Hand-over from the visit to the drone-show operator

They need an outdoor light-show quadcopter with a colour lamp for the audience below. It must also carry a cold-spark fountain, fired in flight. Fleets travel by truck and are handled in the dark. Damaged aircraft come back to us, so field repair matters.

- Volume 10,000 a year. Factory cost: 300 dollars without the fountain.
- Each aircraft, without the fountain, fits a transit compartment of 400 x 360 x 150 mm, propellers on.
- At most 700 g in the air with the fountain. Payload 80 g; its mounting must bear 1.6 N.
- 31 minutes of flight without the fountain. Their charging trailer is planned for 14.5 V packs and a draw of 92 W in flight.
- Each rotor reaches 3 N of thrust, to hold place in wind of force 5.
- Rain to IPX3, air from -10 to 50 °C.
- Lamp: 15 W for a minute, 10 W steadily.
- An aircraft that drifts against a flat wall must not touch it with its blades.
- Batteries are changed without tools, within 15 seconds, and cannot go in the wrong way round.
- Broken outer parts are changed with a screwdriver.

The fountain is a certified cartridge, 24.5 mm across, 86 mm long and 60 g, that fires downward. Its electric match takes 1.5 A. Its lead ends in a keyed two-pole plug that shorts the match until it is mated. The match must stay dead until the show control arms it, and the crew must see when it is live.

We are a plastics moulder with an electronics line. Our moulds take one side slide at most, and we cannot lay up composites.

# The design

## What the air and the truck ask

I plan for 600 g with the fountain, about 530 g without. Hover then takes 0.6 x 9.81 / 4 = 1.5 N a rotor, and gusts take 3 N. That 3 N at the end of an arm is the main load on the frame. The payload of 80 g at twice gravity gives the 1.6 N on its mounting. If the aircraft leans on a wall at 30 degrees with at most 12 N of thrust, the cage takes up to 12 x sin 30 = 6 N.

## Fitting a body between four discs

The propellers are 140 mm across. The rotors stand on a rectangle, 179 mm apart sideways and 148 mm fore and aft. Sideways the body must pass between the discs; fore and aft only the tips must clear, and they do by 8 mm. A square of 179 mm would be 350 mm long and still fit the compartment, but it adds 31 mm of cage for nothing. A square of 148 mm leaves 8 mm for the body.

The rotors hang under the arms. The battery is 42 mm wide and stands between the front rotors. Above the arms the discs would pass it by little more than 1 mm. Below, they run under its foot.

Each guard is an arc of 114 degrees on the outer side, its inner face 12 mm from the tips. Full rings, 171 mm across, would push the rotors apart to clear the 55 mm body: 171 + 55 + 171 = 397 mm, at the compartment's limit, with three times the ring to carry. Links join the guards at the sides, and braces tie them to a carbon bar through the body.

Between the guards at front and rear, a post or another aircraft's corner could reach the blades and bring the aircraft down on the audience. An end link, 4 x 2 mm and 188 mm between its screws, closes each gap. At 6 N in its middle it bears 6 x 188 / 4 = 282 N mm, or 53 MPa, and bends by some 13 mm, still clear of the discs. It lies on top of the guards, so that a propeller can be drawn out under it.

## Arms from stock, joints from the mould

A one-piece composite frame would save the joints, but we cannot lay it up, and buying it in would strain the 300 dollars. I use stock carbon tube, 9 mm outside and 7 mm inside, with a moulded motor mount at its tip. The stress is low: 3 N x 63 mm / 45 mm³ = 4 MPa at the body. The bore takes three motor wires, whose plugs pass one after another.

The shells part in the plane of the arms, so each arm is laid in from above. Its inner end lies on two ribs under a screwed clamp. A turned aluminium collar, bonded on, has an 11 mm neck held between the shells. Thrust presses the inner rib with 3 x 63 / 8.2 = 23 N. A key in a notch at each end of the tube keeps the rotor upright and leaves the bore free for the wires.

## Motors without gears

A 1,700 rpm/V outrunner gives 60 / (2π x 1,700) = 0.0056 N m an ampere. I estimate 2.8 A in hover, or 0.016 N m, and 5.5 A at 3 N, or 0.031 N m. The motor bears 0.028 N m steadily and 0.045 N m at its driver's 8 A limit, so full thrust is for gusts only. Two ball bearings on a 2 mm shaft carry the rotor. There is no reducer, brake or encoder: the propeller sits on the bell, and the driver reads the back voltage.

## Thirty-one minutes from four cells

Four 18650 cells give 14.5 V x 3.5 Ah = 51 Wh and weigh 188 g. A pouch pack at some 190 Wh/kg would weigh about 270 g, bring the aircraft to 680 g and cost flight time.

The pack stands upright at the front. In the middle of a 100 mm body it would leave 23 mm at each end, too little for the 40 mm flight board and the satellite antenna's 40 mm ground plate. Behind it, both have room, and the antenna sees the sky through the plastic deck. The price is a centre of mass some 8 mm forward, so the front rotors carry 0.5 + 8/148 = 55 per cent.

For a change by hand, the pack drops in along two side ribs of unlike width, 2.2 and 3.4 mm, which key it. A sprung latch snaps over its rear rail by 2 mm and is drawn back 2.8 mm by thumb. The spring gives 1.15 N/mm x 2.8 mm = 3.2 N shut.

The ribs alone would let the pack drop in upside down, onto the contact blades. A cap on its top, 50 mm wide against the bay's 43 mm, stops it at the deck. It is a piece of its own, bonded on, as a brim on the cover would lock in the mould.

## A lamp that cannot cool through its dome

The frosted polycarbonate dome closes off the lamp's face and the body its back. The die-cast aluminium sink therefore runs on behind the dome as a tail with seven fins. Its 21 g store about 20 J/K, so 15 W for a minute, 900 J, warms it by 45 K even without cooling. The steady 10 W depends on the air round the fins.

## Hanging the fire below the feet

Under the dome only 6.5 mm remain above the ground, so an 86 mm fountain cannot stand there. Beside the legs it would upset the balance. It hangs in the middle instead, its nozzle 101 mm below the feet, in two nylon stays that snap on the side rods, with two cable ties round it. Landing on it would tip the aircraft over, so start and landing with the fountain are missed: longer clip-on feet must reach below the nozzle, their stance and weight to be worked out.

The igniter is a separate plug on the nose. Its port is dead until armed, and a light shows through a lens in its lid.

## Materials and moulds

At 10,000 a year nearly every plastic piece earns a mould.

- The upper shell and the latch are acetal, since the pack rubs on them at each change; so is the lower shell. Walls are 1.4 mm. One slide forms the lower shell's port and pegs.
- Guards, links, braces, legs, clamps and motor mounts are nylon with 30 per cent glass, for stiffness. One guard mould serves two opposite corners, and so does one leg mould.
- The battery case, its cap and the igniter housing are flame-retardant PC-ABS.
- Seals and pads are die-cut, and the ground plate and cell straps stamped.

Motors, cells, connectors, carbon stock, antennas and screws are bought.

## Wires

Three wires run in each arm to 2 mm bullet plugs on the power board. A folded flat lead joins power and flight boards, so that the flight board can be lifted. The antennas have thin coaxial leads. The fountain's lead runs down outside to its nozzle.

## Building and mending

The lamp goes under the lower shell, then the power board, the arms, the carrier and flight board go in from above. The upper shell closes the body with four screws. Legs, guards and braces follow, propellers after the motor test, then the pack, and last the igniter and the fountain. The igniter comes down behind the front end link, then goes back onto its pegs. Guards are screwed on, and are eased out from under their braces once the end link is off. Two legs and the side rod bonded between them are one spare part.

## Check against the brief

- Compartment: met, 350 x 319 x 137 mm.
- Mass: 606 g by estimate against 700 g, before the feet, grille and metal path; to be weighed with them.
- Payload of 80 g and 1.6 N on its mounting: to be tested.
- 31 minutes at 92 W: at the planned 530 g, 51 / 92 gives 33 minutes to empty, so little is spare. The end links and the cap add 6 g and make the draw 92 x (536/530)^1.5 = 94 W. The grille and metal path raise it further: 25 g in all make it 92 x (555/530)^1.5 = 99 W, and 51 / 99 gives barely 31 minutes to empty, with nothing left for the landing: missed, unless as much weight is saved elsewhere. Failing that, can the trailer's plan allow for more than 92 W, and you for a shorter flight? In air above 60 - 42 x 31/25 = 8 °C the cells' heat can end the flight sooner: missed there, to be tested in the cold.
- 14.5 V: met.
- 3 N a rotor and wind of force 5: to be tested. The flight software must hold the pack to 18 A. That lifts about (261 W / 111 W)^(2/3) = 1.8 times the planned 600 g on a full pack, so all four rotors cannot give 3 N at once. Together they reach 1.77 x 1.47 = 2.6 N each, and on a half-spent pack 1.6 x 1.47 = 2.4 N; more takes cells that store less. Is that enough for you? The cells bear 18 A for seconds only. Their steady 10 A lifts about (145 W / 111 W)^(2/3) = 1.2 times the planned 600 g; whether that holds place in a lasting force 5 has to be worked out.
- IPX3: lapped rims, foam seals, varnish on the power, flight and igniter boards, and four drains; to be tested.
- -10 to 50 °C: missed at the hot end. I expect the cells to warm by up to 42 K in 25 minutes, and the aircraft must land at 60 °C. In air of 50 °C that allows about 25 x 10/42 = 6 minutes. A metal path must lead the pack's heat outside; whether a difference of 10 K can drive it out, and at what size and weight, has to be worked out. The cold end is to be tested.
- Lamp: to be tested. The minute at 15 W can bring the sink to 95 °C in air of 50 °C, and 10 W steadily depends on the air round the fins. The drivers can give 20 W, until a thermistor holds them to 11 W. The hot sink can burn a hand: missed there. A plastic grille must cover its rim and tail; how it gets round the leg pads, and how narrow its openings can be before the fins lack air, has to be worked out and tested.
- Flat wall: met in shape, as the blades stay 15 mm behind the cage's outermost line. The end links keep a post or another aircraft's corner from coming in between the guards at front and rear. The cage's strength is to be tested, and whether 6 N bends the guards by less than the 12 mm to the tips.
- Battery change: no tools, met; 15 seconds to be tested, in the dark. The wrong way round: met in shape. Turned back to front, the pack is stopped by its ribs; upside down, by its cap, 7 mm wider than the bay.
- Outer parts by screwdriver: to be tested. Legs are changed in pairs, and the braces together with their bar, once the body is open.
- Match dead until armed, with a light: provided; to be tested. The port's 3 A and the firing plug's 2 A cover the match's 1.5 A; that the igniter board delivers it belongs in the same test.
- 300 dollars: not costed. Stock carbon, standard cells and shared moulds serve it.

The pin orders of the motor controllers, radio module and battery protector must be checked against their data sheets before boards are ordered.

The model you get next lacks the feet, the grille and the metal path. It cannot be released without the feet and the grille, nor before the pack's cooling, the flight time under the added weight and the rotors' joint thrust are settled.

design.py (build123d, millimetres) builds the pieces and their assembly, and ends with product, the parts list, where each made piece names the folder of its shop programs. Its other words: bodies: what moves as one, the first standing still; joins: how the copies of a body hold; joints: a tree, each at 0 in the pose drawn; after: joints that move first; holds_by: the pair that keeps a setting, or hand, or load; stops: copies that meet at the end of a range; springs: their two ends; cables: drawn only; order: each copy with the way it comes from, and how far; show: about six seconds of the product at work; stands: false if it is held, hung or bolted down; comes_out: pulls right out; in_place: wound, tied or threaded where it sits; yearly: how many are made in a year; spec: the ratings, loads, sizes and flows of such a product; aside: pushed off its place meanwhile; drives: what moves each axis; tools: tool points with their payload; balances: it walks, flies, swims or balances. Part 1 of 3:

FILE: design.py
"""Airframe pieces are drawn about the aircraft's datum: the middle of the body, in the plane of the arms."""
import math
from functools import cache

from build123d import *


# ---- Layout
HOVER = 179  # arm plane over the fountain's lower end
ROTOR_X, ROTOR_Y = 89.5, 74
ARM_ANGLE = 30
ARM_LENGTH = ROTOR_X / math.cos(math.radians(ARM_ANGLE))  # from the centre plane to the motor
ARM_ROOT = ROTOR_Y - ROTOR_X * math.tan(math.radians(ARM_ANGLE))
CORNERS = [(1, -1), (1, 1), (-1, 1), (-1, -1)]  # front right, rear right, rear left, front left
DRAFT = 1
PILOT, CLEAR, BOSS, SPOT = 1.35, 1.9, 4, 3.6  # for thread-forming screws of 1.7
M2, M2_CLEAR, M2_PILOT = 2, 2.2, 1.6
SPIGOT_D, SPIGOT_H, SPIGOT_PLAY = 3.6, 0.8, 0.12  # round each screw of the cage: it locates the pieces and takes the shear

# ---- Body: each row is a height and a quarter of the plan there, from the waist round an arm socket to the end
WALL = 1.4
BELLY, DECK = -28, 20.5
RIM = [(27.6, 0), (29, 14), (35.5, 26.5), (41.3, 36.5), (42.5, 47), (33.5, 51.4), (22, 50.6), (11, 50), (0, 50)]
LOWER_ROWS = [
    (0, RIM),
    (-5, [(27.4, 0), (28.5, 14), (34.5, 26), (40.3, 35.8), (41, 46), (32.5, 50.5), (21.5, 49), (11, 48), (0, 48)]),
    (-10, [(27.2, 0), (27.8, 13.5), (31, 24.5), (35, 33.5), (35, 42), (28.5, 44.8), (19.5, 43), (10, 42), (0, 42)]),
    (-15, [(27, 0), (27.3, 13), (28.5, 23), (30.5, 30.5), (29.5, 36), (24, 37.5), (17, 36.2), (8.5, 35.6), (0, 35.6)]),
    (-21, [(26.8, 0), (26.9, 11.5), (27.4, 20.5), (27.6, 27.5), (25.4, 32.8), (20.8, 35), (14.5, 35.3), (7.5, 35.3), (0, 35.3)]),
    (BELLY, [(26.5, 0), (26.5, 11), (26.6, 19.5), (26.4, 26.5), (24, 31.8), (19.5, 34.3), (13.5, 34.9), (7, 35), (0, 35)]),
]
UPPER_ROWS = [
    (0, RIM),
    (5, [(27.3, 0), (28.5, 14), (34.5, 26), (40.3, 35.8), (41, 46), (32.5, 50.6), (21.5, 49.8), (11, 49.3), (0, 49.3)]),
    (10, [(26.7, 0), (27.3, 13.5), (30.5, 24.5), (34.6, 33.5), (35, 42.3), (28.8, 46.8), (19.5, 47.6), (10, 47.6), (0, 47.6)]),
    (15, [(25.3, 0), (25.5, 12.5), (26.7, 22.5), (28.6, 31), (28.5, 39), (24, 43.6), (16.5, 45), (8, 45.2), (0, 45.2)]),
    (DECK, [(22.8, 0), (22.8, 11), (22.8, 20.5), (22.8, 29), (21.8, 36), (18.3, 39.8), (12.5, 41), (6, 41.2), (0, 41.2)]),
]  # the tail repeats the front
EDGE_R, INSIDE_R = 1.5, 0.4
LIP, LIP_H = 0.65, 1  # the upper shell laps over the lower against rain
SOCKET_END = 41.5  # along the arm
SHELL_SCREW, SHELL_SEAT = (29.5, 26.5), 4  # beside each arm, clear of its wires
SPRUE_Y, SPRUE_PAD = 9.4, 4.4  # pad for the sprue, over the heat sink
DRAIN, DRAIN_D = (23.1, 3.7), 1.8  # through the belly into a slot of the heat sink

# ---- Arms
TUBE_D, TUBE_BORE, TUBE_FROM, TUBE_SHORT = 9, 7, 31.5, 3.2
GLUE = 0.1
COLLAR_D, COLLAR_L, NOSE_D, NOSE_L = 20.5, 4.5, 13, 1.5
COLLAR_EDGE = 1
NECK_D, NECK_SEAT, NECK_L, BEAD_L = 11, 11.05, 1.6, 1.2  # the arm's outer bearing, between the shells
CLAMP_AT, CLAMP_L, CLAMP_W, CLAMP_WALL, CLAMP_EAR = 35, 6.4, 18, 1.4, 2  # saddle over the arm's root
CLAMP_SCREWS, CLAMP_GAP, CRADLE_RIB = [(CLAMP_AT, -6.8), (CLAMP_AT, 6.8)], 0.3, 1.3
KEY_W, KEY_L, KEY_H = 2, 2, 0.9  # in a notch at each end of the tube: it keeps the rotor upright and the bore free
MOUNT_FOOT, MOUNT_TOP, MOUNT_D, MOUNT_WALL, MOUNT_FLOOR = -5.6, 7, 22.4, 1.2, 1.5
FLANGE_D, BARREL_TOP = 26, 5.9
CAP_SCREW_R, CAP_SCREW_ANGLES = 10.9, (0, 135, 225)
WIRE_HOLE, WIRE_HOLE_D, WIRE_D = (3.7, 3.7), 4.4, 1.3  # 22 AWG in PTFE; the plugs pass one after another

# ---- Motor 1704: four M2 on a circle of 12, three for screws and the one under the arm for a peg; depths from its mounting face
MOTOR_PCD, MOTOR_D, STATOR_D, STACK = 12, 21, 17, 4
TOOTH_W, COIL_ROOT, COIL_TIP = 1.5, 2.3, 3.1  # the coils widen with their slots
BELL_FROM, BELL_TO, PROP_SEAT = 1, 8.6, 12
PROP_PITCH, PROP_PILOT = 7, 3

# ---- Propeller: radius, chord ahead of and behind the blade's axis, blade angle, thickness, height of the axis
HUB_L, HUB_W, HUB_H, HUB_PARTING, BLADE_EDGE = 12, 8.6, 5.5, -3, 0.6
DIMPLE_Y, DIMPLE_D, DIMPLE_DEPTH = 2.9, 2, 0.5  # it keeps the gate's mark under the hub's seat
BLADE_ROWS = [(3, 2.6, 2.6, 22, 2.2, -3), (9, 3.6, 6, 27, 2, -3.5), (16, 4.8, 10.2, 27, 1.7, -4), (25, 5.4, 10.8, 22, 1.5, -4.2),
              (37, 5.2, 9, 16, 1.3, -4.3), (50, 4.2, 6.7, 12, 1.1, -4.3), (61, 2.7, 4.9, 10, 1, -4.2), (70, 0.2, 3, 9, 0.9, -4.1)]
PROP_ANGLE = 54

# ---- Guard: angles from the arm's line
GUARD_R, RING_W, RING_TOP, RING_FLANGE, RING_H, RING_WEB = 85.5, 3.5, -20.4, 1.9, 4.5, 1.8
POST_R, POST_ANGLE, POST_D, PAD_BOTTOM = 83, 57, 5.6, -23
CAP_D, CAP_BORE, CAP_FOOT, CAP_TOP, CAP_WALL, CAP_SEAT = 28.4, 26.4, 6.6, 12, 1.2, 8.6
SPOKE_ANGLE, SPOKE_W, SPOKE_ROOT = 44, 3.4, 8
SPOKE_UNDER = [(CAP_D / 2 - 0.7, CAP_FOOT + 0.2), (79.6, -15.4), (81.2, -21.8)]
SPOKE_OVER = [(84.4, -21.8), (82.2, -11.6), (CAP_D / 2 - 0.7, CAP_TOP - 0.4)]
LUG_R, LUG_D, LUG_FOOT = 56, 6, -7.6
LINK_X, LINK_Y, LINK_W, LINK_H = 155.5, 23.5, 2.8, 2.8
END_LINK_W, END_LINK_H = 4, 2  # across the gaps at front and rear
BRACE_FOOT, BRACE_H, BRACE_BOSS, BRACE_W, BRACE_APEX, BRACE_BAR = -3.6, 3.4, 4.6, 2.6, 102, 126
ROD, STAY_ROD_END, CHANNEL_W, CHANNEL_H = 3, 124, 5.6, 5

# ---- Legs, drawn for the rear right corner: each strut is a start, a heading, and [run, height] points
STRUT_W, STRUT_H, KNEE_R = 3.2, 2.8, 5
FOOT_Z, FOOT_H, HEEL_L, ROOT_Z, ROOT_H = -76.5, 3, 5, -29.5, 2.6
INNER_STRUTS = [((19, 35.2), 40, [(0, ROOT_Z), (10.5, -33), (46, FOOT_Z), (51, FOOT_Z)]),
                ((25.3, 27.7), 38, [(0, ROOT_Z), (9, -33), (48.5, FOOT_Z), (52, FOOT_Z)])]
END_STRUT_FROM, SIDE_STRUT_FROM, SIDE_STRUT_FLAT, STRUT_END_Z = (62.5, 75), (62.5, 54), 22.5, -33.8
LEG_SCREWS = [(17.6, 30.4), (22.6, 24.2)]
ROD_Z, CROSS_Y, CROSS_END, SIDE_X, SIDE_END = -74, 71.5, 60, 60.5, 48
SEAT_L, CLIP_SCREW_X, CLIP_FROM, CLIP_T, CLIP_GRIP = 5, 62.4, 51, 1.4, 0.2
HOOK_X, HOOK_L, HOOK_H = 57, 2, 0.8  # a notch in the cross rod hooks on a rib of the leg

# ---- Battery
PACK_W, PACK_FRONT, PACK_REAR, PACK_R, PACK_WALL = 42, -60, -7, 6, 1.2
PACK_FOOT, SEAM, PACK_TOP = -15, 6, 58
PACK_L, PACK_Y = PACK_REAR - PACK_FRONT, (PACK_REAR + PACK_FRONT) / 2
PACK_CAP_SIZE, PACK_CAP_T = (50, 16, 4), 1.4  # wider than the bay, so that the pack cannot go in upside down
BASE_DRAFT, COVER_DRAFT = 2.2, 1
RAIL_W, RAIL_DEPTH, RAIL_FOOT, RAIL_PLAY, BAY_PLAY = 10, 2.4, -13, 0.3, 0.2  # the latch catches on this rail
RELIEF_W, RELIEF_DEPTH = 5, 0.7  # the rail's groove and the latch's nose clear the gates' marks on the rail's back
RIB_Y, RIB_H, RIB_FOOT, RIB_PLAY, RIB_WIDTHS = -35, 1.3, -10, 0.1, {-1: 2.2, 1: 3.4}  # side ribs guide the pack; unlike widths key it
LEAD_IN, MOUTH_Z, MOUTH_FLARE = 4, 15, (0.7, 2.2)  # tapered feet of rail and ribs, and the grooves' mouths
VENT_SIZE, MEMBRANE_SIZE = (12, 2.4), (17, 7, 0.2)  # pressure relief in the thumb pad
SCOOP_W, SCOOP_DEPTH, UPPER_SCOOP, LOWER_SCOOP = 34, 0.5, (38.3, 47.5), (5, -7.3)
GRIP_Y, GRIP_L, GRIP_W = -48.5, 34, 13
CELL_D, CELL_L, CELL_BUTTON, CELL_PITCH, CELL_Y = 18.4, 65, 1.2, 19.2, -28.1  # 18650
BMS_T, STRAP_T, STRAP_W, STRAP_R, TAB_L, WELD_WINDOW = 1, 0.3, 7, 2, 13, 5
STRAP_L = CELL_PITCH + STRAP_W
PACK_FLOOR, BMS_LIFT = PACK_FOOT + PACK_WALL, 1.4  # the board stands on studs, over its transistors and solder joints
BMS_STUDS = [(x * side, y) for x, y in ((10.2, -13.2), (10.2, -25.4), (3.6, -37.7), (16, -37.7), (16, -50)) for side in (-1, 1)]
BMS_Z = PACK_FLOOR + BMS_LIFT
CELL_Z = BMS_Z + BMS_T + STRAP_T
BMS_SIZE = (37.4, 47.8, 4.5)
CELLS = [(x * CELL_PITCH / 2, CELL_Y + y * CELL_PITCH / 2) for x, y in ((1, -1), (1, 1), (-1, 1), (-1, -1))]
HOLDER_Z, HOLDER_T, HOLDER_LEGS = -2, 2, [(-16, -50), (16, -50)]
POCKET_D, STAR_SPAN, STAR_H, STAR_HEIGHTS = 18.6, 15, 4, (-6, 46)  # a star at each end holds the cells 0.8 apart
FOAM_T, FOAM_SIZE = 4, (28, 28, 4)  # squeezed to 2.6
BLADES_Y, BLADES_SIZE, BLADES_X, BLADE_SLOT = -21, (17, 6), (-6.5, -3, 0, 3, 6.5), (0.9, 3.9)
BLADES_WINDOW, BLADES_GAP = (18, 7, 0.8), 0.5
BLADE_SIZE, BLADE_H, SENSE_BLADE_H, BLADE_FLOAT = (0.6, 3.6), 8, 6.5, 0.45  # the middle blade touches last and switches the pack on
SEAL_SIZE, SEAL_T, SEAL_WELL = (24, 13, 3), 4, 2.5  # foam under the pack keeps rain from the blades
BMS_Y, BALANCE_PADS = PACK_Y + SCOOP_DEPTH / 2, [(-6, -55.2), (-8.6, -55.2)]

# ---- Latch
LATCH_W, LATCH_H, LATCH_RAMP, LATCH_TRAVEL, THUMB_Y, THUMB_L, THUMB_W = 10, 3, 3, 2.8, 7.2, 2.4, 8
LATCH_NOSE, LATCH_FORK, LATCH_TAIL = PACK_REAR + 0.3, 1, THUMB_Y + THUMB_L / 2
SPRING_D, SPRING_WIRE, SPRING_L, SPRING_FREE = 2.8, 0.4, 10.6, 13.4
LATCH_PLAY, THUMB_H = 0.15, 2.6  # the play lies over and under the latch
LATCH_Z = DECK - LATCH_H - LATCH_PLAY
RAIL_TOP = LATCH_Z - LATCH_PLAY
LATCH_SCREWS = [(-7.8, -1), (7.8, -1)]
DECK_GATE, GATE_POCKET_D, GATE_POCKET_H = (8.4, 8.9), 4, 0.5  # a pocket under the plate takes the mark of the shell's sprue
PLATE_T, PLATE_Y, PLATE_SIZE, CHEEK_PITCH = 1.2, 4.9, (22, 17.4, 2), 13
WINDOW_Y, WINDOW_SIZE = THUMB_Y + LATCH_TRAVEL / 2, (THUMB_W + 0.6, THUMB_L + LATCH_TRAVEL, 0.4)

# ---- Boards and antennas
POWER_Z, POWER_T, POWER_SIZE = -23, 1.6, (46, 64, 6)
POWER_TOP = POWER_Z + POWER_T
POWER_SCREWS = [(19 * x, 18 * y) for x, y in CORNERS]
BOARD_GUIDES, GUIDE_TOP = [(POWER_SIZE[0] / 2, 9, 0), (15, POWER_SIZE[1] / 2, 90)], -17  # ribs that lead the board onto the lamp's header
SOCKET_X, SOCKET_Y, PHASE_PITCH = (15.9, 6.1), 0.5, 3.25
BULLET_D, SOCKET_D, SOCKET_H, PLUG_GRIP = 2, 2.6, 5.5, 4  # 2 mm bullet connectors
SOCKETS = [(x * SOCKET_X[y > 0], SOCKET_Y) for x, y in CORNERS]  # in one row behind the bay, the front motors' outside
RIBBON_Y, RIBBON_SIZE = 22, (14, 3, 4)
CARRIER_Z, CARRIER_T, CARRIER_SCREWS, CUP_D, CUP_FLOOR = -6, 1.3, [(-20.5, 37), (20.5, 37)], 7.4, 1
FLIGHT_Y, FLIGHT_SIZE, FLIGHT_T, FLIGHT_PITCH, FLIGHT_HOLE = 24, (40, 40, 3), 1.2, 30.5, 3.6  # 30.5 flight-controller pattern
DAMPER_Z, DAMPER_D, DAMPER_LIP = 1.4, 5.6, 1.4
SLEEVE_D, SLEEVE_L, SLEEVE_FLANGE = 2.5, 3.6, 0.3  # the screw seats on it, and squeezes the damper by a tenth
FLIGHT_Z = DAMPER_Z + DAMPER_LIP
FLIGHT_SCREWS = [(x * FLIGHT_PITCH / 2, y * FLIGHT_PITCH / 2) for x, y in CORNERS]
GROUND_Z, GROUND_T, GROUND_Y, GROUND_SIZE, GROUND_SCREW_X, PATCH = 13, 0.5, 26.3, (46, 40, 6), 16.4, 25
GROUND_HOLE, GROUND_SHIFT = 5, -3.5
WIFI_Y, WIFI_SIZE, WIFI_FEED = 39.5, (22, 6, 0.3), -7  # under the carrier, behind the power board: it looks down through the tail
COAX_SOCKETS = [(0, 17), (-7, 17)]

# ---- Lamp
SINK_D, SINK_H, SINK_WEB, SINK_RIM, SINK_SLOTS = 53.4, 3, 1.6, 43, 20
SINK_Z = BELLY - SINK_H
SINK_SPIGOT, SINK_SPIGOT_H = 11.4, 2.8  # locates the sink and keeps water from the lamp's connector
TAIL_W, TAIL_END, TAIL_T = 29.4, 48.4, 2.4  # finned tail behind the dome, in the air between the rear rotors
FINS, FIN_PITCH, FIN_T, FIN_H, FIN_L, FIN_Y = 7, 4.25, 2.1, 11, 14, 40.6
GASKET_D, GASKET_BORE, GASKET_T, GASKET_SEAT, GASKET_GAP = 51, 45, 2, 0.4, 0.95  # foam, squeezed by a third
LAMP_D, LAMP_T, PAD_T, HEADER_SIZE, HEADER_PITCH, HEADER_HOLE = 43, 0.8, 0.5, (6.6, 3.2), 1.27, 9
PAD_D, PAD_HOLE, PIP_D, PIP_H = 44, 5.2, 4.6, 0.4  # the board seats on three pips, and squeezes the pad by a fifth
LAMP_Z = SINK_Z - PIP_H - LAMP_T
LAMP_SCREW_R, LAMP_SCREW_ANGLES = 17, (90, 210, 330)
DOME_WALL, EAR_Y, EAR_D, EAR_W, EAR_T = 1.1, 29.2, 6, 9, 2.4
DOME_PROFILE = [(24.8, 0), (24.3, -9), (22.2, -19.5), (17.5, -30), (10, -37.8), (0, -40.5)]

# ---- Igniter plug; its port takes a USB Type-C shell
PORT_Z, PORT_W, PORT_H, PORT_L, PORT_MOUTH = POWER_Z - 1.63, 8.94, 3.26, 7.3, -33.3
PEG_X, PEG_Z, PEG_END = 9.6, -23.9, -40
PLUG_OUTLINE = [(13.7, -19.8), (13.7, -32.5), (4.3, -41)]
PLUG_BACK, PLUG_FRONT, PLUG_WALL, IGNITER_Y, IGNITER_T, LID_Y, LID_T = -35.4, -46, 1.4, -40.2, 1, -43.4, 1.2
FIRING_SIZE, FIRING_MOUTH, LEAD_D = (6, 3.4, 5.4), -39.4, 2.6  # socket for the fountain's lead
LID_GATE_W, LID_GATE_ROOM = 2.6, 0.4  # the case's roof clears the gate's mark on the lid's edge
BOOT_Y = IGNITER_Y - IGNITER_T - FIRING_SIZE[1] / 2
LENS_SIZE, LID_RELIEF, HOOD_W, HOOD_TOP = (8.2, 2.4), 0.6, 8.4, -33
LID_DOTS, LID_PINHOLES, PRY_Z = [(-7.2, -30.2), (7.2, -30.2)], [(x, -32) for x in (-4.3, -2.2, 2.2, 4.3)], -23.6

# ---- Fountain
FOUNTAIN_D, FOUNTAIN_L = 24.5, 86
STAY_T, STAY_W, EYE_D, EYE_GRIP, EYE_BARB = 1.2, 6, 7.6, 0.2, 0.4
EYE_SEAT, NIB = 0.4, 0.8  # a notch in the side rod places the eye; nibs on the stay place the bands
STAY_X = (FOUNTAIN_D + STAY_T) / 2
STAY_PATH, STAY_BENDS = [(63.3, -76), (63.3, -86.5), (STAY_X, -117.5), (STAY_X, -176)], (14, 46)
STAY_LOOP = [(57.8, -75.5), (56.9, -81.5), (60.3, -86.8)]
STAY_BEADS = [0.25, 0.37, 0.48]  # along the stay
BAND_W, BAND_T, BAND_HEIGHTS = 4.8, 1, (12, 30.5)

LOW = (Align.CENTER, Align.CENTER, Align.MIN)
HIGH = (Align.CENTER, Align.CENTER, Align.MAX)


# ---------------------------------------------------------------- helpers

def polar(r, angle, about=(0, 0)):
    return about[0] + r * math.cos(math.radians(angle)), about[1] + r * math.sin(math.radians(angle))


def lean(height, angle=DRAFT):
    return abs(height) * math.tan(math.radians(angle))


def level(z):
    return Plane.XY.offset(z)


def across(y):
    """The plane at y, drawn in x and z; its normal points to the front."""
    return Plane.XZ.offset(-y)


def pin(d, z0, z1, draft=0):
    """A round post or hole on the z axis, d across at z0 and narrowing toward z1."""
    start = Plane((0, 0, z0), z_dir=(0, 0, z1 - z0))
    if draft:
        return Solid.make_cone(d / 2, d / 2 - lean(z1 - z0, draft), abs(z1 - z0), start)
    return Solid.make_cylinder(d / 2, abs(z1 - z0), start)


def rod(d, x0, x1):
    return Solid.make_cylinder(d / 2, x1 - x0, Plane.YZ.offset(x0))


def block(x0, x1, y0, y1, z0, z1):
    return Solid.make_box(x1 - x0, y1 - y0, z1 - z0, Plane((x0, y0, z0)))


def tapered(w, l, r, y, z0, z1, draft, inset=0):
    """A rounded block centred on y, w by l at z0 and narrowing toward z1."""
    with BuildPart() as body:
        for z, less in ((z0, inset), (z1, inset + lean(z1 - z0, draft))):
            with BuildSketch(level(z)), Locations((0, y)):
                RectangleRounded(w - 2 * less, l - 2 * less, r - less)
        loft(ruled=True)
    return body.part


def spigot(z):
    """It hangs from a face at z."""
    return pin(SPIGOT_D, z, z - SPIGOT_H, 3)


def spigot_seat(z):
    return pin(SPIGOT_D + SPIGOT_PLAY, z, z - SPIGOT_H - 0.1, 3)


def bar(a, b, width):
    """A flat bar with round ends, from a to b."""
    with BuildSketch() as sketch:
        SlotCenterPoint(((a[0] + b[0]) / 2, (a[1] + b[1]) / 2), b, width)
    return sketch.sketch


def heading(x, y):
    return math.degrees(math.atan2(y * math.sin(math.radians(ARM_ANGLE)), x * math.cos(math.radians(ARM_ANGLE))))


ARMS = [Location((0, y * ARM_ROOT, 0), (0, 0, heading(x, y))) for x, y in CORNERS]  # x runs out along the arm
ARM_ENDS = [arm * Pos(ARM_LENGTH, 0, 0) for arm in ARMS]
END_POST = polar(POST_R, ARM_ANGLE + POST_ANGLE, (ROTOR_X, ROTOR_Y))
SIDE_POST = polar(POST_R, ARM_ANGLE - POST_ANGLE, (ROTOR_X, ROTOR_Y))
LUG = polar(LUG_R, ARM_ANGLE - SPOKE_ANGLE, (ROTOR_X, ROTOR_Y))
CAP_SCREWS = [polar(CAP_SCREW_R, a) for a in CAP_SCREW_ANGLES]
LAMP_SCREWS = [polar(LAMP_SCREW_R, a) for a in LAMP_SCREW_ANGLES]
MOTOR_SCREWS = [polar(MOTOR_PCD / 2, a) for a in (180, 270, 0, 90)]
EARS = [(0, -EAR_Y), (0, EAR_Y)]
PEGS = [(-PEG_X, PEG_Z), (PEG_X, PEG_Z)]
GROUND_SCREWS = [(-GROUND_SCREW_X, 0), (GROUND_SCREW_X, 0)]


def all_corners(points):
    return [(x * p[0], y * p[1]) for x, y in CORNERS for p in points]


# ---------------------------------------------------------------- body

def plan(z, quarter):
    """The points of a whole plan outline, from its quarter."""
    half = quarter[:-1] + [(-x, y) for x, y in quarter[:0:-1]]
    return [Vector(x, y, z) for x, y in half] + [Vector(-x, -y, z) for x, y in half]


def outline(points):
    return Wire([Edge.make_spline(points, periodic=True, parameters=list(range(len(points) + 1)))])


def outward(points):
    """The level outward normal at each point of a plan."""
    return [(points[(k + 1) % len(points)] - points[k - 1]).cross(Vector(0, 0, 1)).normalized() for k in range(len(points))]


@cache
def skin(side, wall=0):
    """The body above (1) or below (-1) the arm plane, or the room that lies a wall inside it."""
    plans = [plan(*row) for row in (UPPER_ROWS if side > 0 else LOWER_ROWS)]
    for _ in range(2):  # eased twice, so that the surface never bulges against its draft
        plans = [plans[0], *([p + (q - p) * t for p, q in zip(a, b)] for a, b in zip(plans, plans[1:]) for t in (0.25, 0.75)), plans[-1]]
    plans = [plans[0], *plans[3:-3], plans[-1]]
    sections = []
    for before, here, after in zip([plans[0], *plans], plans, [*plans[1:], plans[-1]]):
        slopes = [n.dot(b - a) / (b.Z - a.Z) for n, a, b in zip(outward(here), before, after)]
        sections.append(outline([p - n * wall * math.hypot(1, s) for p, n, s in zip(here, outward(here), slopes)]))
    with BuildPart() as body:
        add(Solid.make_loft(sections))
        if wall:
            split(bisect_by=level(DECK - wall if side > 0 else BELLY + wall), keep=Keep.BOTTOM if side > 0 else Keep.TOP)
        else:
            fillet(body.faces().filter_by(Plane.XY).sort_by(Axis.Z)[-1 if side > 0 else 0].edges(), EDGE_R)
        with Locations(*ARMS):
            add(socket_end(side, wall), mode=Mode.SUBTRACT)
    return body.part


def socket_end(side, wall):
    """What lies beyond the flat end of an arm socket."""
    with BuildPart() as beyond:
        with BuildSketch(Plane.XZ):
            Polygon(*((SOCKET_END - wall - lean(20, DRAFT / 2) * t, side * 20 * t) for t in (-1, 1)), (60, side * 20), (60, -side * 20), align=None)
        extrude(amount=20, both=True)
    return beyond.part


def lip(outer, inner, z0, z1):
    """A band along the rim, between two distances from its outside; it stops short of the collars and the battery."""
    rim = plan(z0, RIM)
    faces = [Face(outline([p - n * d for p, n in zip(rim, outward(rim))])) for d in (outer, inner)]
    with BuildPart() as band:
        extrude(faces[0], z1 - z0, dir=(0, 0, 1))
        extrude(faces[1], z1 - z0, dir=(0, 0, 1), mode=Mode.SUBTRACT)
        with Locations(*ARMS):
            add(block(SOCKET_END - 3 - outer + inner / 2, 60, -20, 20, -5, 5), mode=Mode.SUBTRACT)
        add(block(-25, 25, -60, -30, -5, 5), mode=Mode.SUBTRACT)
    return band.part


def slider(at, size, rows):
    """An upright rail, rib or groove. Each row is a height and what is added there to each side, in x and in y."""
    with BuildPart() as body:
        for z, x, y in rows:
            with BuildSketch(level(z)), Locations(at):
                RectangleRounded(size[0] + 2 * x, size[1] + 2 * y, 0.3)
        loft(ruled=True)
    return body.part


def pack_sliders():
    """The rail and the two side ribs: place, size at the seam, foot, and taper of the foot."""
    return [((0, PACK_REAR), (RAIL_W, 2 * RAIL_DEPTH), RAIL_FOOT, 1.5), *(((side * PACK_W / 2, RIB_Y), (2 * RIB_H, w), RIB_FOOT, 0.6) for side, w in RIB_WIDTHS.items())]


def drafted(z, more=0, flare=(0, 0)):
    """A slider's row on the draft that opens upward through the seam."""
    side = more + math.copysign(lean(z - SEAM, DRAFT / 2), z - SEAM)
    return z, side + flare[0], side + flare[1]


@cache
def bay(wall=0):
    """The battery's bay, open to the front and the top, or the block that its walls fill."""
    top = DECK + 2
    play = BAY_PLAY + lean(top - SEAM) + wall
    rail, *ribs = pack_sliders()
    with BuildPart() as room:
        add(tapered(PACK_W + 2 * play, 2 * PACK_L + 2 * play, PACK_R + play, PACK_REAR - PACK_L, top, PACK_FOOT - wall, DRAFT))
        add(slider(*rail[:2], [drafted(z, RAIL_PLAY + wall) for z in (PACK_FOOT - wall, top)]))
        add(slider(rail[0], (RELIEF_W, 2 * (RAIL_DEPTH + RELIEF_DEPTH)), [drafted(z, wall) for z in (PACK_FOOT - wall, top)]))
        for at, size, foot, _ in ribs:
            more = RIB_PLAY + 0.85 * wall
            add(slider(at, size, [drafted(foot - 0.2 - more, more), drafted(MOUTH_Z, more), drafted(top, more, MOUTH_FLARE)]))
    return room.part


def latch_pocket(wall=0):
    half = LATCH_W / 2 + 0.25 + wall
    return block(-half, half, PACK_REAR + RAIL_DEPTH - 0.5, LATCH_FORK + SPRING_L + wall, LATCH_Z - wall, DECK + 1)


def seal_well(wall=0):
    width, length, radius = SEAL_SIZE
    return tapered(width + 2 * wall + 0.1, length + 2 * wall + 0.1, radius + wall, BLADES_Y, PACK_FOOT, PACK_FOOT - SEAL_WELL - wall, DRAFT)


def arm_key(x0, x1, play=0):
    """Lies in the tube's lower wall."""
    return block(x0, x1, -(KEY_W + play) / 2, (KEY_W + play) / 2, -TUBE_D, KEY_H - TUBE_D / 2 + 10 * play)


def arm_seat():
    """The room of an arm tube and its collar's neck."""
    with BuildPart() as seat:
        add(rod(TUBE_D, TUBE_FROM - 0.5, SOCKET_END))
        add(arm_key(TUBE_FROM - 1, TUBE_FROM + KEY_L), mode=Mode.SUBTRACT)
        add(rod(NECK_SEAT, SOCKET_END - NECK_L - 0.5, SOCKET_END + 1))
    return seat.part


def board_guide():
    """A rib beside the power board's edge at x = 0, with a slope that leads the board in."""
    with BuildPart() as rib:
        with BuildSketch(Plane.XZ):
            Polygon((0.05, BELLY), (3.5, BELLY), (3.5, GUIDE_TOP), (1.3, GUIDE_TOP), (0.2, GUIDE_TOP - 2.2), align=None)
        extrude(amount=1, both=True)
        add(tapered(10, 1.1, 0.2, 0, BELLY, GUIDE_TOP, DRAFT / 2), mode=Mode.INTERSECT)
    return rib.part


def port_window(y0, y1):
    with BuildPart() as window:
        with BuildSketch(across(y0)), Locations((0, PORT_Z)):
            SlotOverall(PORT_W, PORT_H - 0.3)
        extrude(amount=y0 - y1)
    return window.part


def bay_notch():
    return tapered(PACK_W + 2 * WALL + 0.6, 60, 2, -55, 1, PACK_FOOT - WALL - 0.3, DRAFT)


def rod_slot():
    return block(-70, 70, -(ROD + GLUE) / 2, (ROD + GLUE) / 2, -ROD, 1)


def make_lower_shell():
    with BuildPart() as room:
        add(skin(-1, WALL))
        with Locations(*POWER_SCREWS, *LAMP_SCREWS):
            add(pin(BOSS + 0.2, BELLY, POWER_Z, DRAFT), mode=Mode.SUBTRACT)
        for x, y in all_corners(LEG_SCREWS):  # tied to the wall
            extrude(level(BELLY) * bar((x, y), (x * 1.15, y * 1.15), BOSS + 0.2), POWER_Z - BELLY, taper=DRAFT, mode=Mode.SUBTRACT)
        with Locations(*CARRIER_SCREWS):
            add(pin(BOSS + 0.4, -24, CARRIER_Z, DRAFT), mode=Mode.SUBTRACT)
        with Locations(*all_corners([SHELL_SCREW])):
            add(pin(BOSS + 0.8, -24, 0, DRAFT), mode=Mode.SUBTRACT)
        with Locations(*(Location((x * u, y * v, 0), (0, 0, turn * y if turn else 90 - 90 * x)) for u, v, turn in BOARD_GUIDES for x, y in CORNERS)):
            add(board_guide(), mode=Mode.SUBTRACT)
        with Locations(*ARMS):  # cradles: two ribs, and the bosses of the clamp
            with Locations((CLAMP_AT, 0)), GridLocations(CLAMP_L - CRADLE_RIB, 0, 2, 1):
                add(tapered(CRADLE_RIB + 0.1, 34, 0.5, 0, -18, -1, DRAFT / 2), mode=Mode.SUBTRACT)
            with Locations(*CLAMP_SCREWS):
                add(pin(BOSS + 0.8, -16, -CLAMP_GAP, DRAFT), mode=Mode.SUBTRACT)
    with BuildPart() as shell:
        add(skin(-1))
        add(room.part, mode=Mode.SUBTRACT)
        add(lip(LIP + 0.2, WALL - 0.05, 0, LIP_H - 0.2))
        add(bay_notch(), mode=Mode.SUBTRACT)
        with Locations(*ARMS):
            add(arm_seat(), mode=Mode.SUBTRACT)
            with Locations(*CLAMP_SCREWS):
                add(pin(PILOT, 0, -6.6), mode=Mode.SUBTRACT)
        with Locations(*all_corners([SHELL_SCREW])):
            add(pin(PILOT, 0, -9), mode=Mode.SUBTRACT)
        with Locations((0, SPRUE_Y)):
            add(pin(SPRUE_PAD, BELLY, BELLY - SPIGOT_H, 10))
        with Locations(*all_corners([DRAIN])):
            add(pin(DRAIN_D, BELLY, BELLY + WALL), mode=Mode.SUBTRACT)
        add(rod_slot(), mode=Mode.SUBTRACT)
        with Locations(*POWER_SCREWS):
            add(pin(PILOT, POWER_Z, BELLY + 0.9), mode=Mode.SUBTRACT)
        with Locations(*all_corners(LEG_SCREWS)):
            add(spigot(BELLY))
            add(pin(PILOT, BELLY - SPIGOT_H, POWER_Z - 1), mode=Mode.SUBTRACT)
        with Locations(*LAMP_SCREWS):
            add(pin(PILOT, BELLY, POWER_Z), mode=Mode.SUBTRACT)
        with Locations(*CARRIER_SCREWS):
            add(pin(PILOT, CARRIER_Z, CARRIER_Z - 4.3), mode=Mode.SUBTRACT)
        add(pin(SINK_SPIGOT + 0.15, BELLY, BELLY + WALL), mode=Mode.SUBTRACT)
        with BuildSketch(across(PLUG_BACK + 0.8)), Locations(*PEGS):  # pegs that carry the igniter plug
            Circle(BOSS / 2)
        extrude(amount=PLUG_BACK + 0.8 - PEG_END, taper=DRAFT)
        with BuildSketch(across(PEG_END)), Locations(*PEGS):
            Circle(PILOT / 2)
        extrude(amount=-4.5, mode=Mode.SUBTRACT)
        add(port_window(PORT_MOUTH, PEG_END), mode=Mode.SUBTRACT)
    return shell.part


def make_upper_shell():
    with BuildPart() as room:
        add(skin(1, WALL))
        add(bay(WALL), mode=Mode.SUBTRACT)
        add(latch_pocket(1.1), mode=Mode.SUBTRACT)
        with Locations(*all_corners([SHELL_SCREW])):
            add(pin(6.4, DECK, SHELL_SEAT - 1.6, DRAFT), mode=Mode.SUBTRACT)
            add(pin(BOSS + 0.2, SHELL_SEAT, 0, DRAFT), mode=Mode.SUBTRACT)
        with Locations((0, GROUND_Y)), Locations(*GROUND_SCREWS):
            add(pin(BOSS + 0.2, DECK, GROUND_Z + GROUND_T, DRAFT), mode=Mode.SUBTRACT)
        with Locations(*LATCH_SCREWS):
            add(pin(BOSS + 0.2, DECK, DECK - 5.7, DRAFT), mode=Mode.SUBTRACT)
    with BuildPart() as tray:  # the part of the bay that hangs into the lower shell
        add(bay(WALL))
        add(skin(-1), mode=Mode.INTERSECT)
        add(seal_well(1.1))
    with BuildPart() as shell:
        add(skin(1))
        add(room.part, mode=Mode.SUBTRACT)
        add(lip(LIP, 3, -1, LIP_H), mode=Mode.SUBTRACT)
        add(tray.part)
        add(bay(), mode=Mode.SUBTRACT)
        add(latch_pocket(), mode=Mode.SUBTRACT)
        add(seal_well(), mode=Mode.SUBTRACT)
        with BuildSketch(level(PACK_FOOT - SEAL_WELL)), Locations((0, BLADES_Y)):
            RectangleRounded(*BLADES_WINDOW)
        extrude(amount=-WALL, mode=Mode.SUBTRACT)
        with Locations(*ARMS):
            add(arm_seat(), mode=Mode.SUBTRACT)
        with Locations(*all_corners([SHELL_SCREW])):
            add(pin(CLEAR, 0, SHELL_SEAT), mode=Mode.SUBTRACT)
            add(pin(SPOT + 0.6, DECK, SHELL_SEAT, DRAFT), mode=Mode.SUBTRACT)
        with Locations((0, GROUND_Y)), Locations(*GROUND_SCREWS):
            add(pin(PILOT, GROUND_Z, DECK - 1.2), mode=Mode.SUBTRACT)
        with Locations(*LATCH_SCREWS):
            add(pin(PILOT, DECK, DECK - 4.7), mode=Mode.SUBTRACT)
    return shell.part


def make_latch():
    with BuildPart() as latch:
        with BuildSketch(Plane.YZ):  # the nose's slope lets the pack push it aside
            Polygon((LATCH_NOSE, 0), (LATCH_TAIL, 0), (LATCH_TAIL, LATCH_H), (LATCH_NOSE + LATCH_RAMP, LATCH_H), (LATCH_NOSE, 0.6), align=None)
        extrude(amount=LATCH_W / 2, both=True)
        add(block(-RELIEF_W / 2, RELIEF_W / 2, LATCH_NOSE, LATCH_NOSE + RELIEF_DEPTH, 0, LATCH_H), mode=Mode.SUBTRACT)
        add(block(-SPRING_D / 2 - 0.25, SPRING_D / 2 + 0.25, LATCH_FORK, LATCH_TAIL, 0, LATCH_H), mode=Mode.SUBTRACT)
        with BuildSketch(level(LATCH_H)), Locations((0, THUMB_Y)):  # the thumb's rib bridges the spring
            RectangleRounded(THUMB_W, THUMB_L, 0.6)
        extrude(amount=THUMB_H)
        fillet(latch.faces().sort_by(Axis.Z)[-1].edges(), 0.5)
    return latch.part


def make_latch_plate():
    with BuildPart() as plate:
        with BuildSketch():
            with Locations((0, PLATE_Y)):
                RectangleRounded(*PLATE_SIZE)
            with Locations((0, WINDOW_Y)):
                RectangleRounded(*WINDOW_SIZE, mode=Mode.SUBTRACT)
            with Locations(*LATCH_SCREWS):
                Circle(CLEAR / 2, mode=Mode.SUBTRACT)
        extrude(amount=PLATE_T)
        with Locations(DECK_GATE):
            add(pin(GATE_POCKET_D, 0, GATE_POCKET_H, 5), mode=Mode.SUBTRACT)
        with GridLocations(CHEEK_PITCH, 0, 2, 1):  # cheeks as high as the thumb's rib keep a chance touch off it
            add(tapered(1.2, 8.6, 0.55, WINDOW_Y, PLATE_T, THUMB_H, 3))
    return plate.part


def make_latch_spring():
    with BuildPart() as spring:
        with BuildSketch():
            Circle(SPRING_D / 2)
            Circle(SPRING_D / 2 - SPRING_WIRE, mode=Mode.SUBTRACT)
        extrude(amount=SPRING_L)
    return spring.part


def make_bay_seal():
    with BuildPart() as seal:
        with BuildSketch():
            RectangleRounded(*SEAL_SIZE)
            RectangleRounded(*BLADES_WINDOW, mode=Mode.SUBTRACT)
        extrude(amount=SEAL_T)
    return seal.part


def make_carrier():
    top = CARRIER_Z + CARRIER_T
    with BuildPart() as carrier:
        with BuildSketch(level(CARRIER_Z)):
            with Locations((0, FLIGHT_Y)):
                RectangleRounded(38, 37, 3.5)
            with Locations((0, 19.5)):
                RectangleRounded(24, 16, 3, mode=Mode.SUBTRACT)
            with Locations(*POWER_SCREWS[1:3]):
                Circle(CUP_D / 2 + 0.2)
            with Locations(*CARRIER_SCREWS):
                Circle(2.7)
                Circle(CLEAR / 2, mode=Mode.SUBTRACT)
            with Locations((WIFI_FEED, WIFI_Y - 0.5)):  # passes the antenna's plug
                Circle(1.8, mode=Mode.SUBTRACT)
        extrude(amount=CARRIER_T)
        with Locations(*POWER_SCREWS[1:3]):  # hollow feet, on the power board's rear screws
            add(pin(CUP_D, CARRIER_Z, POWER_TOP, 2))
            add(pin(CUP_D - 2.2, top, POWER_TOP + CUP_FLOOR, 2), mode=Mode.SUBTRACT)
            add(pin(CLEAR, POWER_TOP, top), mode=Mode.SUBTRACT)
        with Locations((0, FLIGHT_Y)), Locations(*FLIGHT_SCREWS):
            add(pin(BOSS + 0.2, top, DAMPER_Z, DRAFT))
            add(pin(PILOT, top + 0.5, DAMPER_Z), mode=Mode.SUBTRACT)
    return carrier.part


def make_ground_plate():
    with BuildPart() as plate:
        with BuildSketch():
            with Locations((0, GROUND_SHIFT)):
                RectangleRounded(*GROUND_SIZE)
            Circle(GROUND_HOLE / 2, mode=Mode.SUBTRACT)  # for the patch's lead
            with Locations(*GROUND_SCREWS):
                Circle(CLEAR / 2, mode=Mode.SUBTRACT)
        extrude(amount=GROUND_T)
    return plate.part


# ---------------------------------------------------------------- arms

def make_arm_tube():
    with BuildPart() as tube:
        add(rod(TUBE_D, TUBE_FROM, ARM_LENGTH - TUBE_SHORT))
        add(rod(TUBE_BORE, TUBE_FROM, ARM_LENGTH), mode=Mode.SUBTRACT)
        for start in (TUBE_FROM, ARM_LENGTH - TUBE_SHORT - KEY_L):
            add(arm_key(start, start + KEY_L, 0.06), mode=Mode.SUBTRACT)
    return tube.part


def make_arm_clamp():
    """Drawn in its arm's frame. Its ears stay clear of their bosses, so that the screws squeeze the tube."""
    top = TUBE_D / 2 + CLAMP_WALL
    with BuildPart() as clamp:
        with BuildSketch(Plane.YZ):
            Circle(top)
            Rectangle(CLAMP_W + 2, 2 * CLAMP_EAR)
            Circle(TUBE_D / 2, mode=Mode.SUBTRACT)
        extrude(amount=SOCKET_END)
        with Locations((CLAMP_AT, 0)):
            add(tapered(CLAMP_L, CLAMP_W, 2.4, 0, 0, top + 1, DRAFT), mode=Mode.INTERSECT)
        with Locations(*CLAMP_SCREWS):
            add(pin(CLEAR, 0, CLAMP_EAR), mode=Mode.SUBTRACT)
            add(pin(SPOT + 0.1, top, CLAMP_EAR, DRAFT), mode=Mode.SUBTRACT)
    return clamp.part


def collar_profile():
    """[radius, z] from the inner end outward; z = 0 lies on the socket's end."""
    big, nose, neck, back = COLLAR_D / 2, NOSE_D / 2, NECK_D / 2, -NECK_L - BEAD_L
    return [(nose - 0.3, back), (nose, back + 0.3), (nose, -NECK_L), (neck, -NECK_L), (neck, 0), (big, 0), (big, COLLAR_L - COLLAR_EDGE),
            (big - COLLAR_EDGE, COLLAR_L), (nose, COLLAR_L), (nose, COLLAR_L + NOSE_L - 0.5), (nose - 0.5, COLLAR_L + NOSE_L)]


def make_collar():
    profile, bore = collar_profile(), (TUBE_D + GLUE) / 2
    with BuildPart() as collar:
        with BuildSketch(Plane.XZ):
            Polygon(*profile, (bore + 0.3, profile[-1][1]), (bore, profile[-1][1] - 0.3), (bore, profile[0][1]), align=None)
        revolve(axis=Axis.Z)
    return collar.part


def tube_socket():
    with BuildPart() as socket:
        add(rod(TUBE_D + GLUE, -FLANGE_D, -TUBE_SHORT))
        add(arm_key(0.2 - TUBE_SHORT - KEY_L, 0), mode=Mode.SUBTRACT)
        add(rod(TUBE_BORE, -FLANGE_D, 1 - TUBE_SHORT))
    return socket.part


def make_motor_mount():
    floor, top_d = MOUNT_FOOT + MOUNT_FLOOR, MOUNT_D + 2 * lean(MOUNT_TOP - MOUNT_FOOT, 2)
    with BuildPart() as room:
        add(pin(top_d - 2 * MOUNT_WALL, MOUNT_TOP, floor, 2))
        fillet(room.edges().sort_by(Axis.Z)[0], INSIDE_R)
        with BuildSketch(Plane.YZ.offset(1 - TUBE_SHORT)):  # barrel over the tube
            Circle(BARREL_TOP - 0.2)
            Polygon((-BARREL_TOP + 0.2, 0), (-BARREL_TOP, MOUNT_FOOT), (BARREL_TOP, MOUNT_FOOT), (BARREL_TOP - 0.2, 0), align=None)
        extrude(amount=-MOUNT_D / 2, mode=Mode.SUBTRACT)
        with Locations(*CAP_SCREWS):
            add(pin(BOSS + 0.2, MOUNT_FOOT, MOUNT_TOP, DRAFT), mode=Mode.SUBTRACT)
    with BuildPart() as mount:
        add(pin(top_d, MOUNT_TOP, MOUNT_FOOT, 2))
        add(pin(FLANGE_D, MOUNT_TOP, MOUNT_TOP - MOUNT_WALL))
        with Locations(*CAP_SCREWS):
            add(pin(BOSS, MOUNT_TOP, 1, 2))
        add(room.part, mode=Mode.SUBTRACT)
        add(tube_socket(), mode=Mode.SUBTRACT)
        with Locations(*CAP_SCREWS):
            add(pin(PILOT, MOUNT_TOP, 2), mode=Mode.SUBTRACT)
        with Locations(MOTOR_SCREWS[0]):  # the peg that clocks the motor
            add(pin(1.5, MOUNT_FOOT, MOUNT_FOOT - 1.4, 3))
        with Locations(*MOTOR_SCREWS[1:]):
            add(pin(M2_CLEAR, MOUNT_FOOT, floor), mode=Mode.SUBTRACT)
        with Locations(WIRE_HOLE):
            add(pin(WIRE_HOLE_D, MOUNT_FOOT, floor), mode=Mode.SUBTRACT)
    return mount.part


# The motor is bought. It hangs from its mounting face at z = 0.

def make_motor_base():
    with BuildPart() as base:
        add(pin(MOTOR_D - 1, 0, -BELL_FROM + 0.2))
        with PolarLocations(MOTOR_D / 2, 4, 45):
            Cylinder(2.4, 4, mode=Mode.SUBTRACT)
        add(pin(6.6, 0, -BELL_TO))  # bearing tube
        with Locations(*MOTOR_SCREWS):
            add(pin(3.4, 0, -2.6))
            add(pin(M2, 0, -2.6), mode=Mode.SUBTRACT)
        add(pin(5, 0, -BELL_TO), mode=Mode.SUBTRACT)
        with Locations(WIRE_HOLE):
            add(pin(3.4, 0, -2), mode=Mode.SUBTRACT)
    return base.part


def make_motor_stator():
    with BuildPart() as stator:
        with BuildSketch(level(-3.8)):
            Circle(STATOR_D / 2)
            Circle(STATOR_D / 2 - 0.7, mode=Mode.SUBTRACT)
            with PolarLocations(STATOR_D / 2, 12, 15):
                Rectangle(3, 0.9, mode=Mode.SUBTRACT)
            with PolarLocations(6, 12):
                Rectangle(4.4, TOOTH_W)
            Circle(4.4)
            Circle(3.3, mode=Mode.SUBTRACT)
        extrude(amount=-STACK)
    return stator.part


def make_motor_winding():
    with BuildPart() as winding:
        with BuildSketch(level(-3.8 - STACK / 2)), PolarLocations(6.1, 12):
            Polygon((-1.5, -COIL_ROOT / 2), (1.5, -COIL_TIP / 2), (1.5, COIL_TIP / 2), (-1.5, COIL_ROOT / 2), align=None)
        extrude(amount=(STACK + 1.5) / 2, both=True)
        with PolarLocations(6.1, 12), Locations((0, 0, -3.8 - STACK / 2)):
            Box(3, TOOTH_W, STACK, mode=Mode.SUBTRACT)
        with BuildSketch(level(-3.1)):  # the wires from coil to coil
            Circle(5.1)
            Circle(4.5, mode=Mode.SUBTRACT)
        extrude(amount=-0.5)
    return winding.part


def make_motor_bearing():
    with BuildPart() as bearing:  # 2 x 5 x 2.5, shielded
        Cylinder(2.5, 2.5, align=HIGH)
        Hole(1.02)
    return bearing.part


def make_motor_ring():
    with BuildPart() as ring:
        add(pin(MOTOR_D, -BELL_FROM, -BELL_TO))
        add(pin(MOTOR_D - 1.4, -BELL_FROM, -BELL_TO), mode=Mode.SUBTRACT)
        with BuildSketch(level(-3.5)):  # fourteen magnets
            Circle(MOTOR_D / 2 - 0.5)
            Circle(STATOR_D / 2 + 0.25, mode=Mode.SUBTRACT)
            with PolarLocations(STATOR_D / 2 + 0.6, 14):
                Rectangle(2, 0.8, mode=Mode.SUBTRACT)
        extrude(amount=-STACK - 0.6)
    return ring.part


def make_motor_bell():
    with BuildPart() as bell:
        with BuildSketch(Plane.XZ):
            Polygon((0, -0.3), (1.6, -0.3), (1.6, -0.9), (1, -0.9), (1, -BELL_TO - 0.05), (1.6, -BELL_TO - 0.05), (1.6, -9), (8.6, -9), (9.4, -BELL_TO),
                    (MOTOR_D / 2, -BELL_TO), (MOTOR_D / 2, -9.9), (MOTOR_D / 2 - 0.6, -10.4), (5.6, -11.2), (5.6, -PROP_SEAT), (PROP_PILOT / 2 - 0.03, -PROP_SEAT),
                    (PROP_PILOT / 2 - 0.03, -PROP_SEAT - 2.5), (0, -PROP_SEAT - 2.5), align=None)
        revolve(axis=Axis.Z)
        with BuildSketch(level(-BELL_TO)), PolarLocations(7.6, 6, 30):  # air windows
            RectangleRounded(3, 5, 1.2)
        extrude(amount=-4, mode=Mode.SUBTRACT)
        with GridLocations(PROP_PITCH, 0, 2, 1):
            add(pin(M2, -8.8, -PROP_SEAT), mode=Mode.SUBTRACT)
    return bell.part


def blade_line(row, rise=0):
    """Trailing edge, crown and leading edge of a blade's section, on its camber line."""
    r, ahead, behind, angle, _, z = row
    crown = 0.03 * (ahead + behind) + rise
    place = Location((r, 0, z), (angle, 0, 0))
    return [(place * Pos(0, c, h)).position for c, h in ((-behind, 0), ((ahead - behind) / 2, crown), (ahead, 0))]


def blade_section(row):
    edge, swell = Vector(0, 0, BLADE_EDGE / 2), (row[4] - BLADE_EDGE) / 2
    back, face = [p + edge for p in blade_line(row, swell)], [p - edge for p in blade_line(row, -swell)]
    return Wire([Edge.make_spline(back), Edge.make_line(back[2], face[2]), Edge.make_spline(face[::-1]), Edge.make_line(face[0], back[0])])


@cache
def make_anticlockwise_propeller():
    with BuildPart() as propeller:
        for face in (0, -HUB_H):
            add(tapered(HUB_L, HUB_W, HUB_W / 2 - 0.3, 0, HUB_PARTING, face, DRAFT))
        with PolarLocations(0, 2):
            add(Solid.make_loft([blade_section(row) for row in BLADE_ROWS]))
        add(pin(PROP_PILOT, 0, -HUB_H), mode=Mode.SUBTRACT)
        with GridLocations(PROP_PITCH, 0, 2, 1):
            add(pin(M2_CLEAR, 0, -HUB_H), mode=Mode.SUBTRACT)
        with Locations((0, DIMPLE_Y)):
            add(pin(DIMPLE_D, 0, -DIMPLE_DEPTH, 30), mode=Mode.SUBTRACT)
    return propeller.part


def make_clockwise_propeller():
    with BuildPart() as propeller:
        add(mirror(make_anticlockwise_propeller(), Plane.XZ, mode=Mode.PRIVATE))
    return propeller.part


# ---------------------------------------------------------------- cage

def spoke():
    with BuildPart() as arm:
        with BuildSketch(Plane.XZ) as side:
            Polygon(*SPOKE_UNDER, *SPOKE_OVER, align=None)
            fillet(side.vertices().sort_by_distance((*SPOKE_OVER[1], 0))[0], 3)
        revolve(axis=Axis.Z)
        for z in (RING_TOP - 2, CAP_TOP):
            w = SPOKE_W / 2 - lean(z - RING_TOP + 2, DRAFT * 0.6)
            with BuildSketch(level(z)):
                half = [(8, w + SPOKE_ROOT / 2), (22, w + 1), (40, w), (90, w)]
                Polygon(*((x, -y) for x, y in half), *half[::-1], align=None)
        loft(ruled=True, mode=Mode.INTERSECT)
    return arm.part

@cache
def make_right_guard():
    posts, lug = [polar(POST_R, a) for a in (-POST_ANGLE, POST_ANGLE)], polar(LUG_R, -SPOKE_ANGLE)
    inner, under = GUARD_R - RING_W, RING_TOP - RING_FLANGE
    with BuildPart() as guard:
        with BuildSketch(Plane.XZ.rotated((0, 0, -POST_ANGLE))) as section:  # the ring is an angle
            Polygon((inner, RING_TOP), (inner, RING_TOP - RING_H), (inner + RING_WEB - 0.1, RING_TOP - RING_H), (inner + RING_WEB, under),
                    (GUARD_R, under), (GUARD_R, RING_TOP), align=None)
            fillet(section.vertices().group_by(Axis.X)[-1], 0.5)
        revolve(axis=Axis.Z, revolution_arc=2 * POST_ANGLE)
        with Locations(*posts):
            add(pin(POST_D, RING_TOP, PAD_BOTTOM))
            add(pin(POST_D + 4, PAD_BOTTOM, RING_TOP - RING_H), mode=Mode.SUBTRACT)
            add(spigot(PAD_BOTTOM))
        with PolarLocations(0, 2, -SPOKE_ANGLE, 4 * SPOKE_ANGLE):
            add(spoke())
        with Locations(lug):  # half-lap seat of the brace
            add(pin(LUG_D, LUG_FOOT, BRACE_FOOT, DRAFT))
            add(pin(LUG_D + 0.6, CAP_TOP, BRACE_FOOT, DRAFT / 2), mode=Mode.SUBTRACT)
            add(pin(SPOT, LUG_FOOT - 4, LUG_FOOT, DRAFT), mode=Mode.SUBTRACT)
            add(pin(CLEAR, LUG_FOOT, BRACE_FOOT), mode=Mode.SUBTRACT)
            add(spigot_seat(BRACE_FOOT), mode=Mode.SUBTRACT)
        with BuildPart() as cap:
            add(pin(CAP_D + 0.2, CAP_FOOT, CAP_TOP, 2))
            fillet(cap.edges().sort_by(Axis.Z)[-1], 1.2)
            add(pin(CAP_BORE, CAP_FOOT, CAP_TOP - CAP_WALL, 2), mode=Mode.SUBTRACT)
            with Locations(*CAP_SCREWS):
                add(pin(POST_D + 0.2, CAP_TOP - 0.9, MOUNT_TOP, DRAFT))
        with Locations(*CAP_SCREWS):
            add(pin(SPOT + 0.1, CAP_TOP, CAP_SEAT, DRAFT), mode=Mode.SUBTRACT)
            add(pin(CLEAR, MOUNT_TOP, CAP_SEAT), mode=Mode.SUBTRACT)
        with Locations(*posts):
            add(pin(SPOT, RING_TOP, RING_TOP - 1.2), mode=Mode.SUBTRACT)
            add(pin(CLEAR, RING_TOP, PAD_BOTTOM - SPIGOT_H), mode=Mode.SUBTRACT)
    return guard.part


def make_left_guard():
    with BuildPart() as guard:
        add(mirror(make_right_guard(), Plane.XZ, mode=Mode.PRIVATE))
    return guard.part


def make_guard_link():
    eyes = [SIDE_POST, (SIDE_POST[0], -SIDE_POST[1])]
    with BuildPart() as link:
        with BuildSketch(level(PAD_BOTTOM)):
            with BuildLine():
                FilletPolyline(eyes[0], (LINK_X, LINK_Y), (LINK_X, -LINK_Y), eyes[1], radius=10)
                offset(amount=LINK_W / 2)
            make_face()
            with Locations(*eyes):
                Circle(POST_D / 2)
        extrude(amount=-LINK_H)
        with Locations(*eyes):
            add(spigot(PAD_BOTTOM - LINK_H))
            add(spigot_seat(PAD_BOTTOM), mode=Mode.SUBTRACT)
            Hole(CLEAR / 2)
    return link.part


def make_end_link():
    """Lies on top of two guards, so that a propeller passes out under it; its stubs sit in their screw seats."""
    eyes, top = [END_POST, (-END_POST[0], END_POST[1])], RING_TOP + END_LINK_H
    with BuildPart() as link:
        with BuildSketch(level(RING_TOP)):
            add(bar(*eyes, END_LINK_W))
            with Locations(*eyes):
                Circle(POST_D / 2)
        extrude(amount=END_LINK_H)
        with Locations(*eyes):
            add(pin(SPOT - SPIGOT_PLAY, RING_TOP, RING_TOP - SPIGOT_H, 3))
            add(pin(CLEAR, top, RING_TOP - SPIGOT_H), mode=Mode.SUBTRACT)
    return link.part


def brace_channel():
    return block(0, STAY_ROD_END + 0.3, -(ROD + GLUE) / 2, (ROD + GLUE) / 2, BRACE_FOOT - 1, 0.02)


def make_brace():
    feet = [LUG, (LUG[0], -LUG[1])]
    spread = LUG[1] * (BRACE_BAR - BRACE_APEX) / (LUG[0] - BRACE_APEX)
    with BuildPart() as brace:
        for a, b in ((feet[0], (BRACE_APEX, 0)), (feet[1], (BRACE_APEX, 0)), ((BRACE_BAR, -spread), (BRACE_BAR, spread))):
            extrude(level(BRACE_FOOT) * bar(a, b, BRACE_W), BRACE_H, taper=2)
        with Locations(((BRACE_APEX + BRACE_BAR) / 2 - 0.5, 0)):  # channel, bonded over the stay rod
            add(tapered(BRACE_BAR - BRACE_APEX + 4, CHANNEL_W, 1, 0, BRACE_FOOT, BRACE_FOOT + CHANNEL_H, DRAFT))
        add(brace_channel(), mode=Mode.SUBTRACT)
        with Locations(*feet):
            add(pin(LUG_D, BRACE_FOOT, BRACE_FOOT + BRACE_BOSS, 2))
            add(spigot(BRACE_FOOT))
            add(pin(PILOT, BRACE_FOOT - SPIGOT_H, BRACE_FOOT + BRACE_BOSS), mode=Mode.SUBTRACT)
    return brace.part


def leg_struts():
    """The upright plane and the centre line of each of a leg's four struts."""
    struts = list(INNER_STRUTS)
    for start, post, flat in ((END_STRUT_FROM, END_POST, 4.5), (SIDE_STRUT_FROM, SIDE_POST, SIDE_STRUT_FLAT)):
        way = Vector(post) - Vector(start)
        struts.append((start, math.degrees(math.atan2(way.Y, way.X)), [(0, FOOT_Z), (flat, FOOT_Z), (way.length, STRUT_END_Z)]))
    return [(Plane(start, (*polar(1, angle), 0), (*polar(1, angle - 90), 0)), points) for start, angle, points in struts]


def strut(plane, points):
    with BuildPart() as body:
        with BuildLine(plane) as path:
            FilletPolyline(*points, radius=KNEE_R)
        start, second = (plane.from_local_coords(p) for p in points[:2])
        with BuildSketch(Plane(start, plane.z_dir, second - start)):
            RectangleRounded(STRUT_W, STRUT_H, 1)
        sweep(path=path.line)
    return body.part


def heel_top(points):
    """Where an inner strut's heel begins, on its centre line."""
    (run, height), (knee, _) = points[1:3]
    return knee - HEEL_L, FOOT_Z + (height - FOOT_Z) * HEEL_L / (knee - run)


def leg_pad(more=0):
    """The outline of the pad that lies under the body."""
    with BuildSketch() as pad:
        with Locations(*LEG_SCREWS, *(start for start, _, _ in INNER_STRUTS)):
            Circle(2.7 + more)
        make_hull()
    return pad.sketch
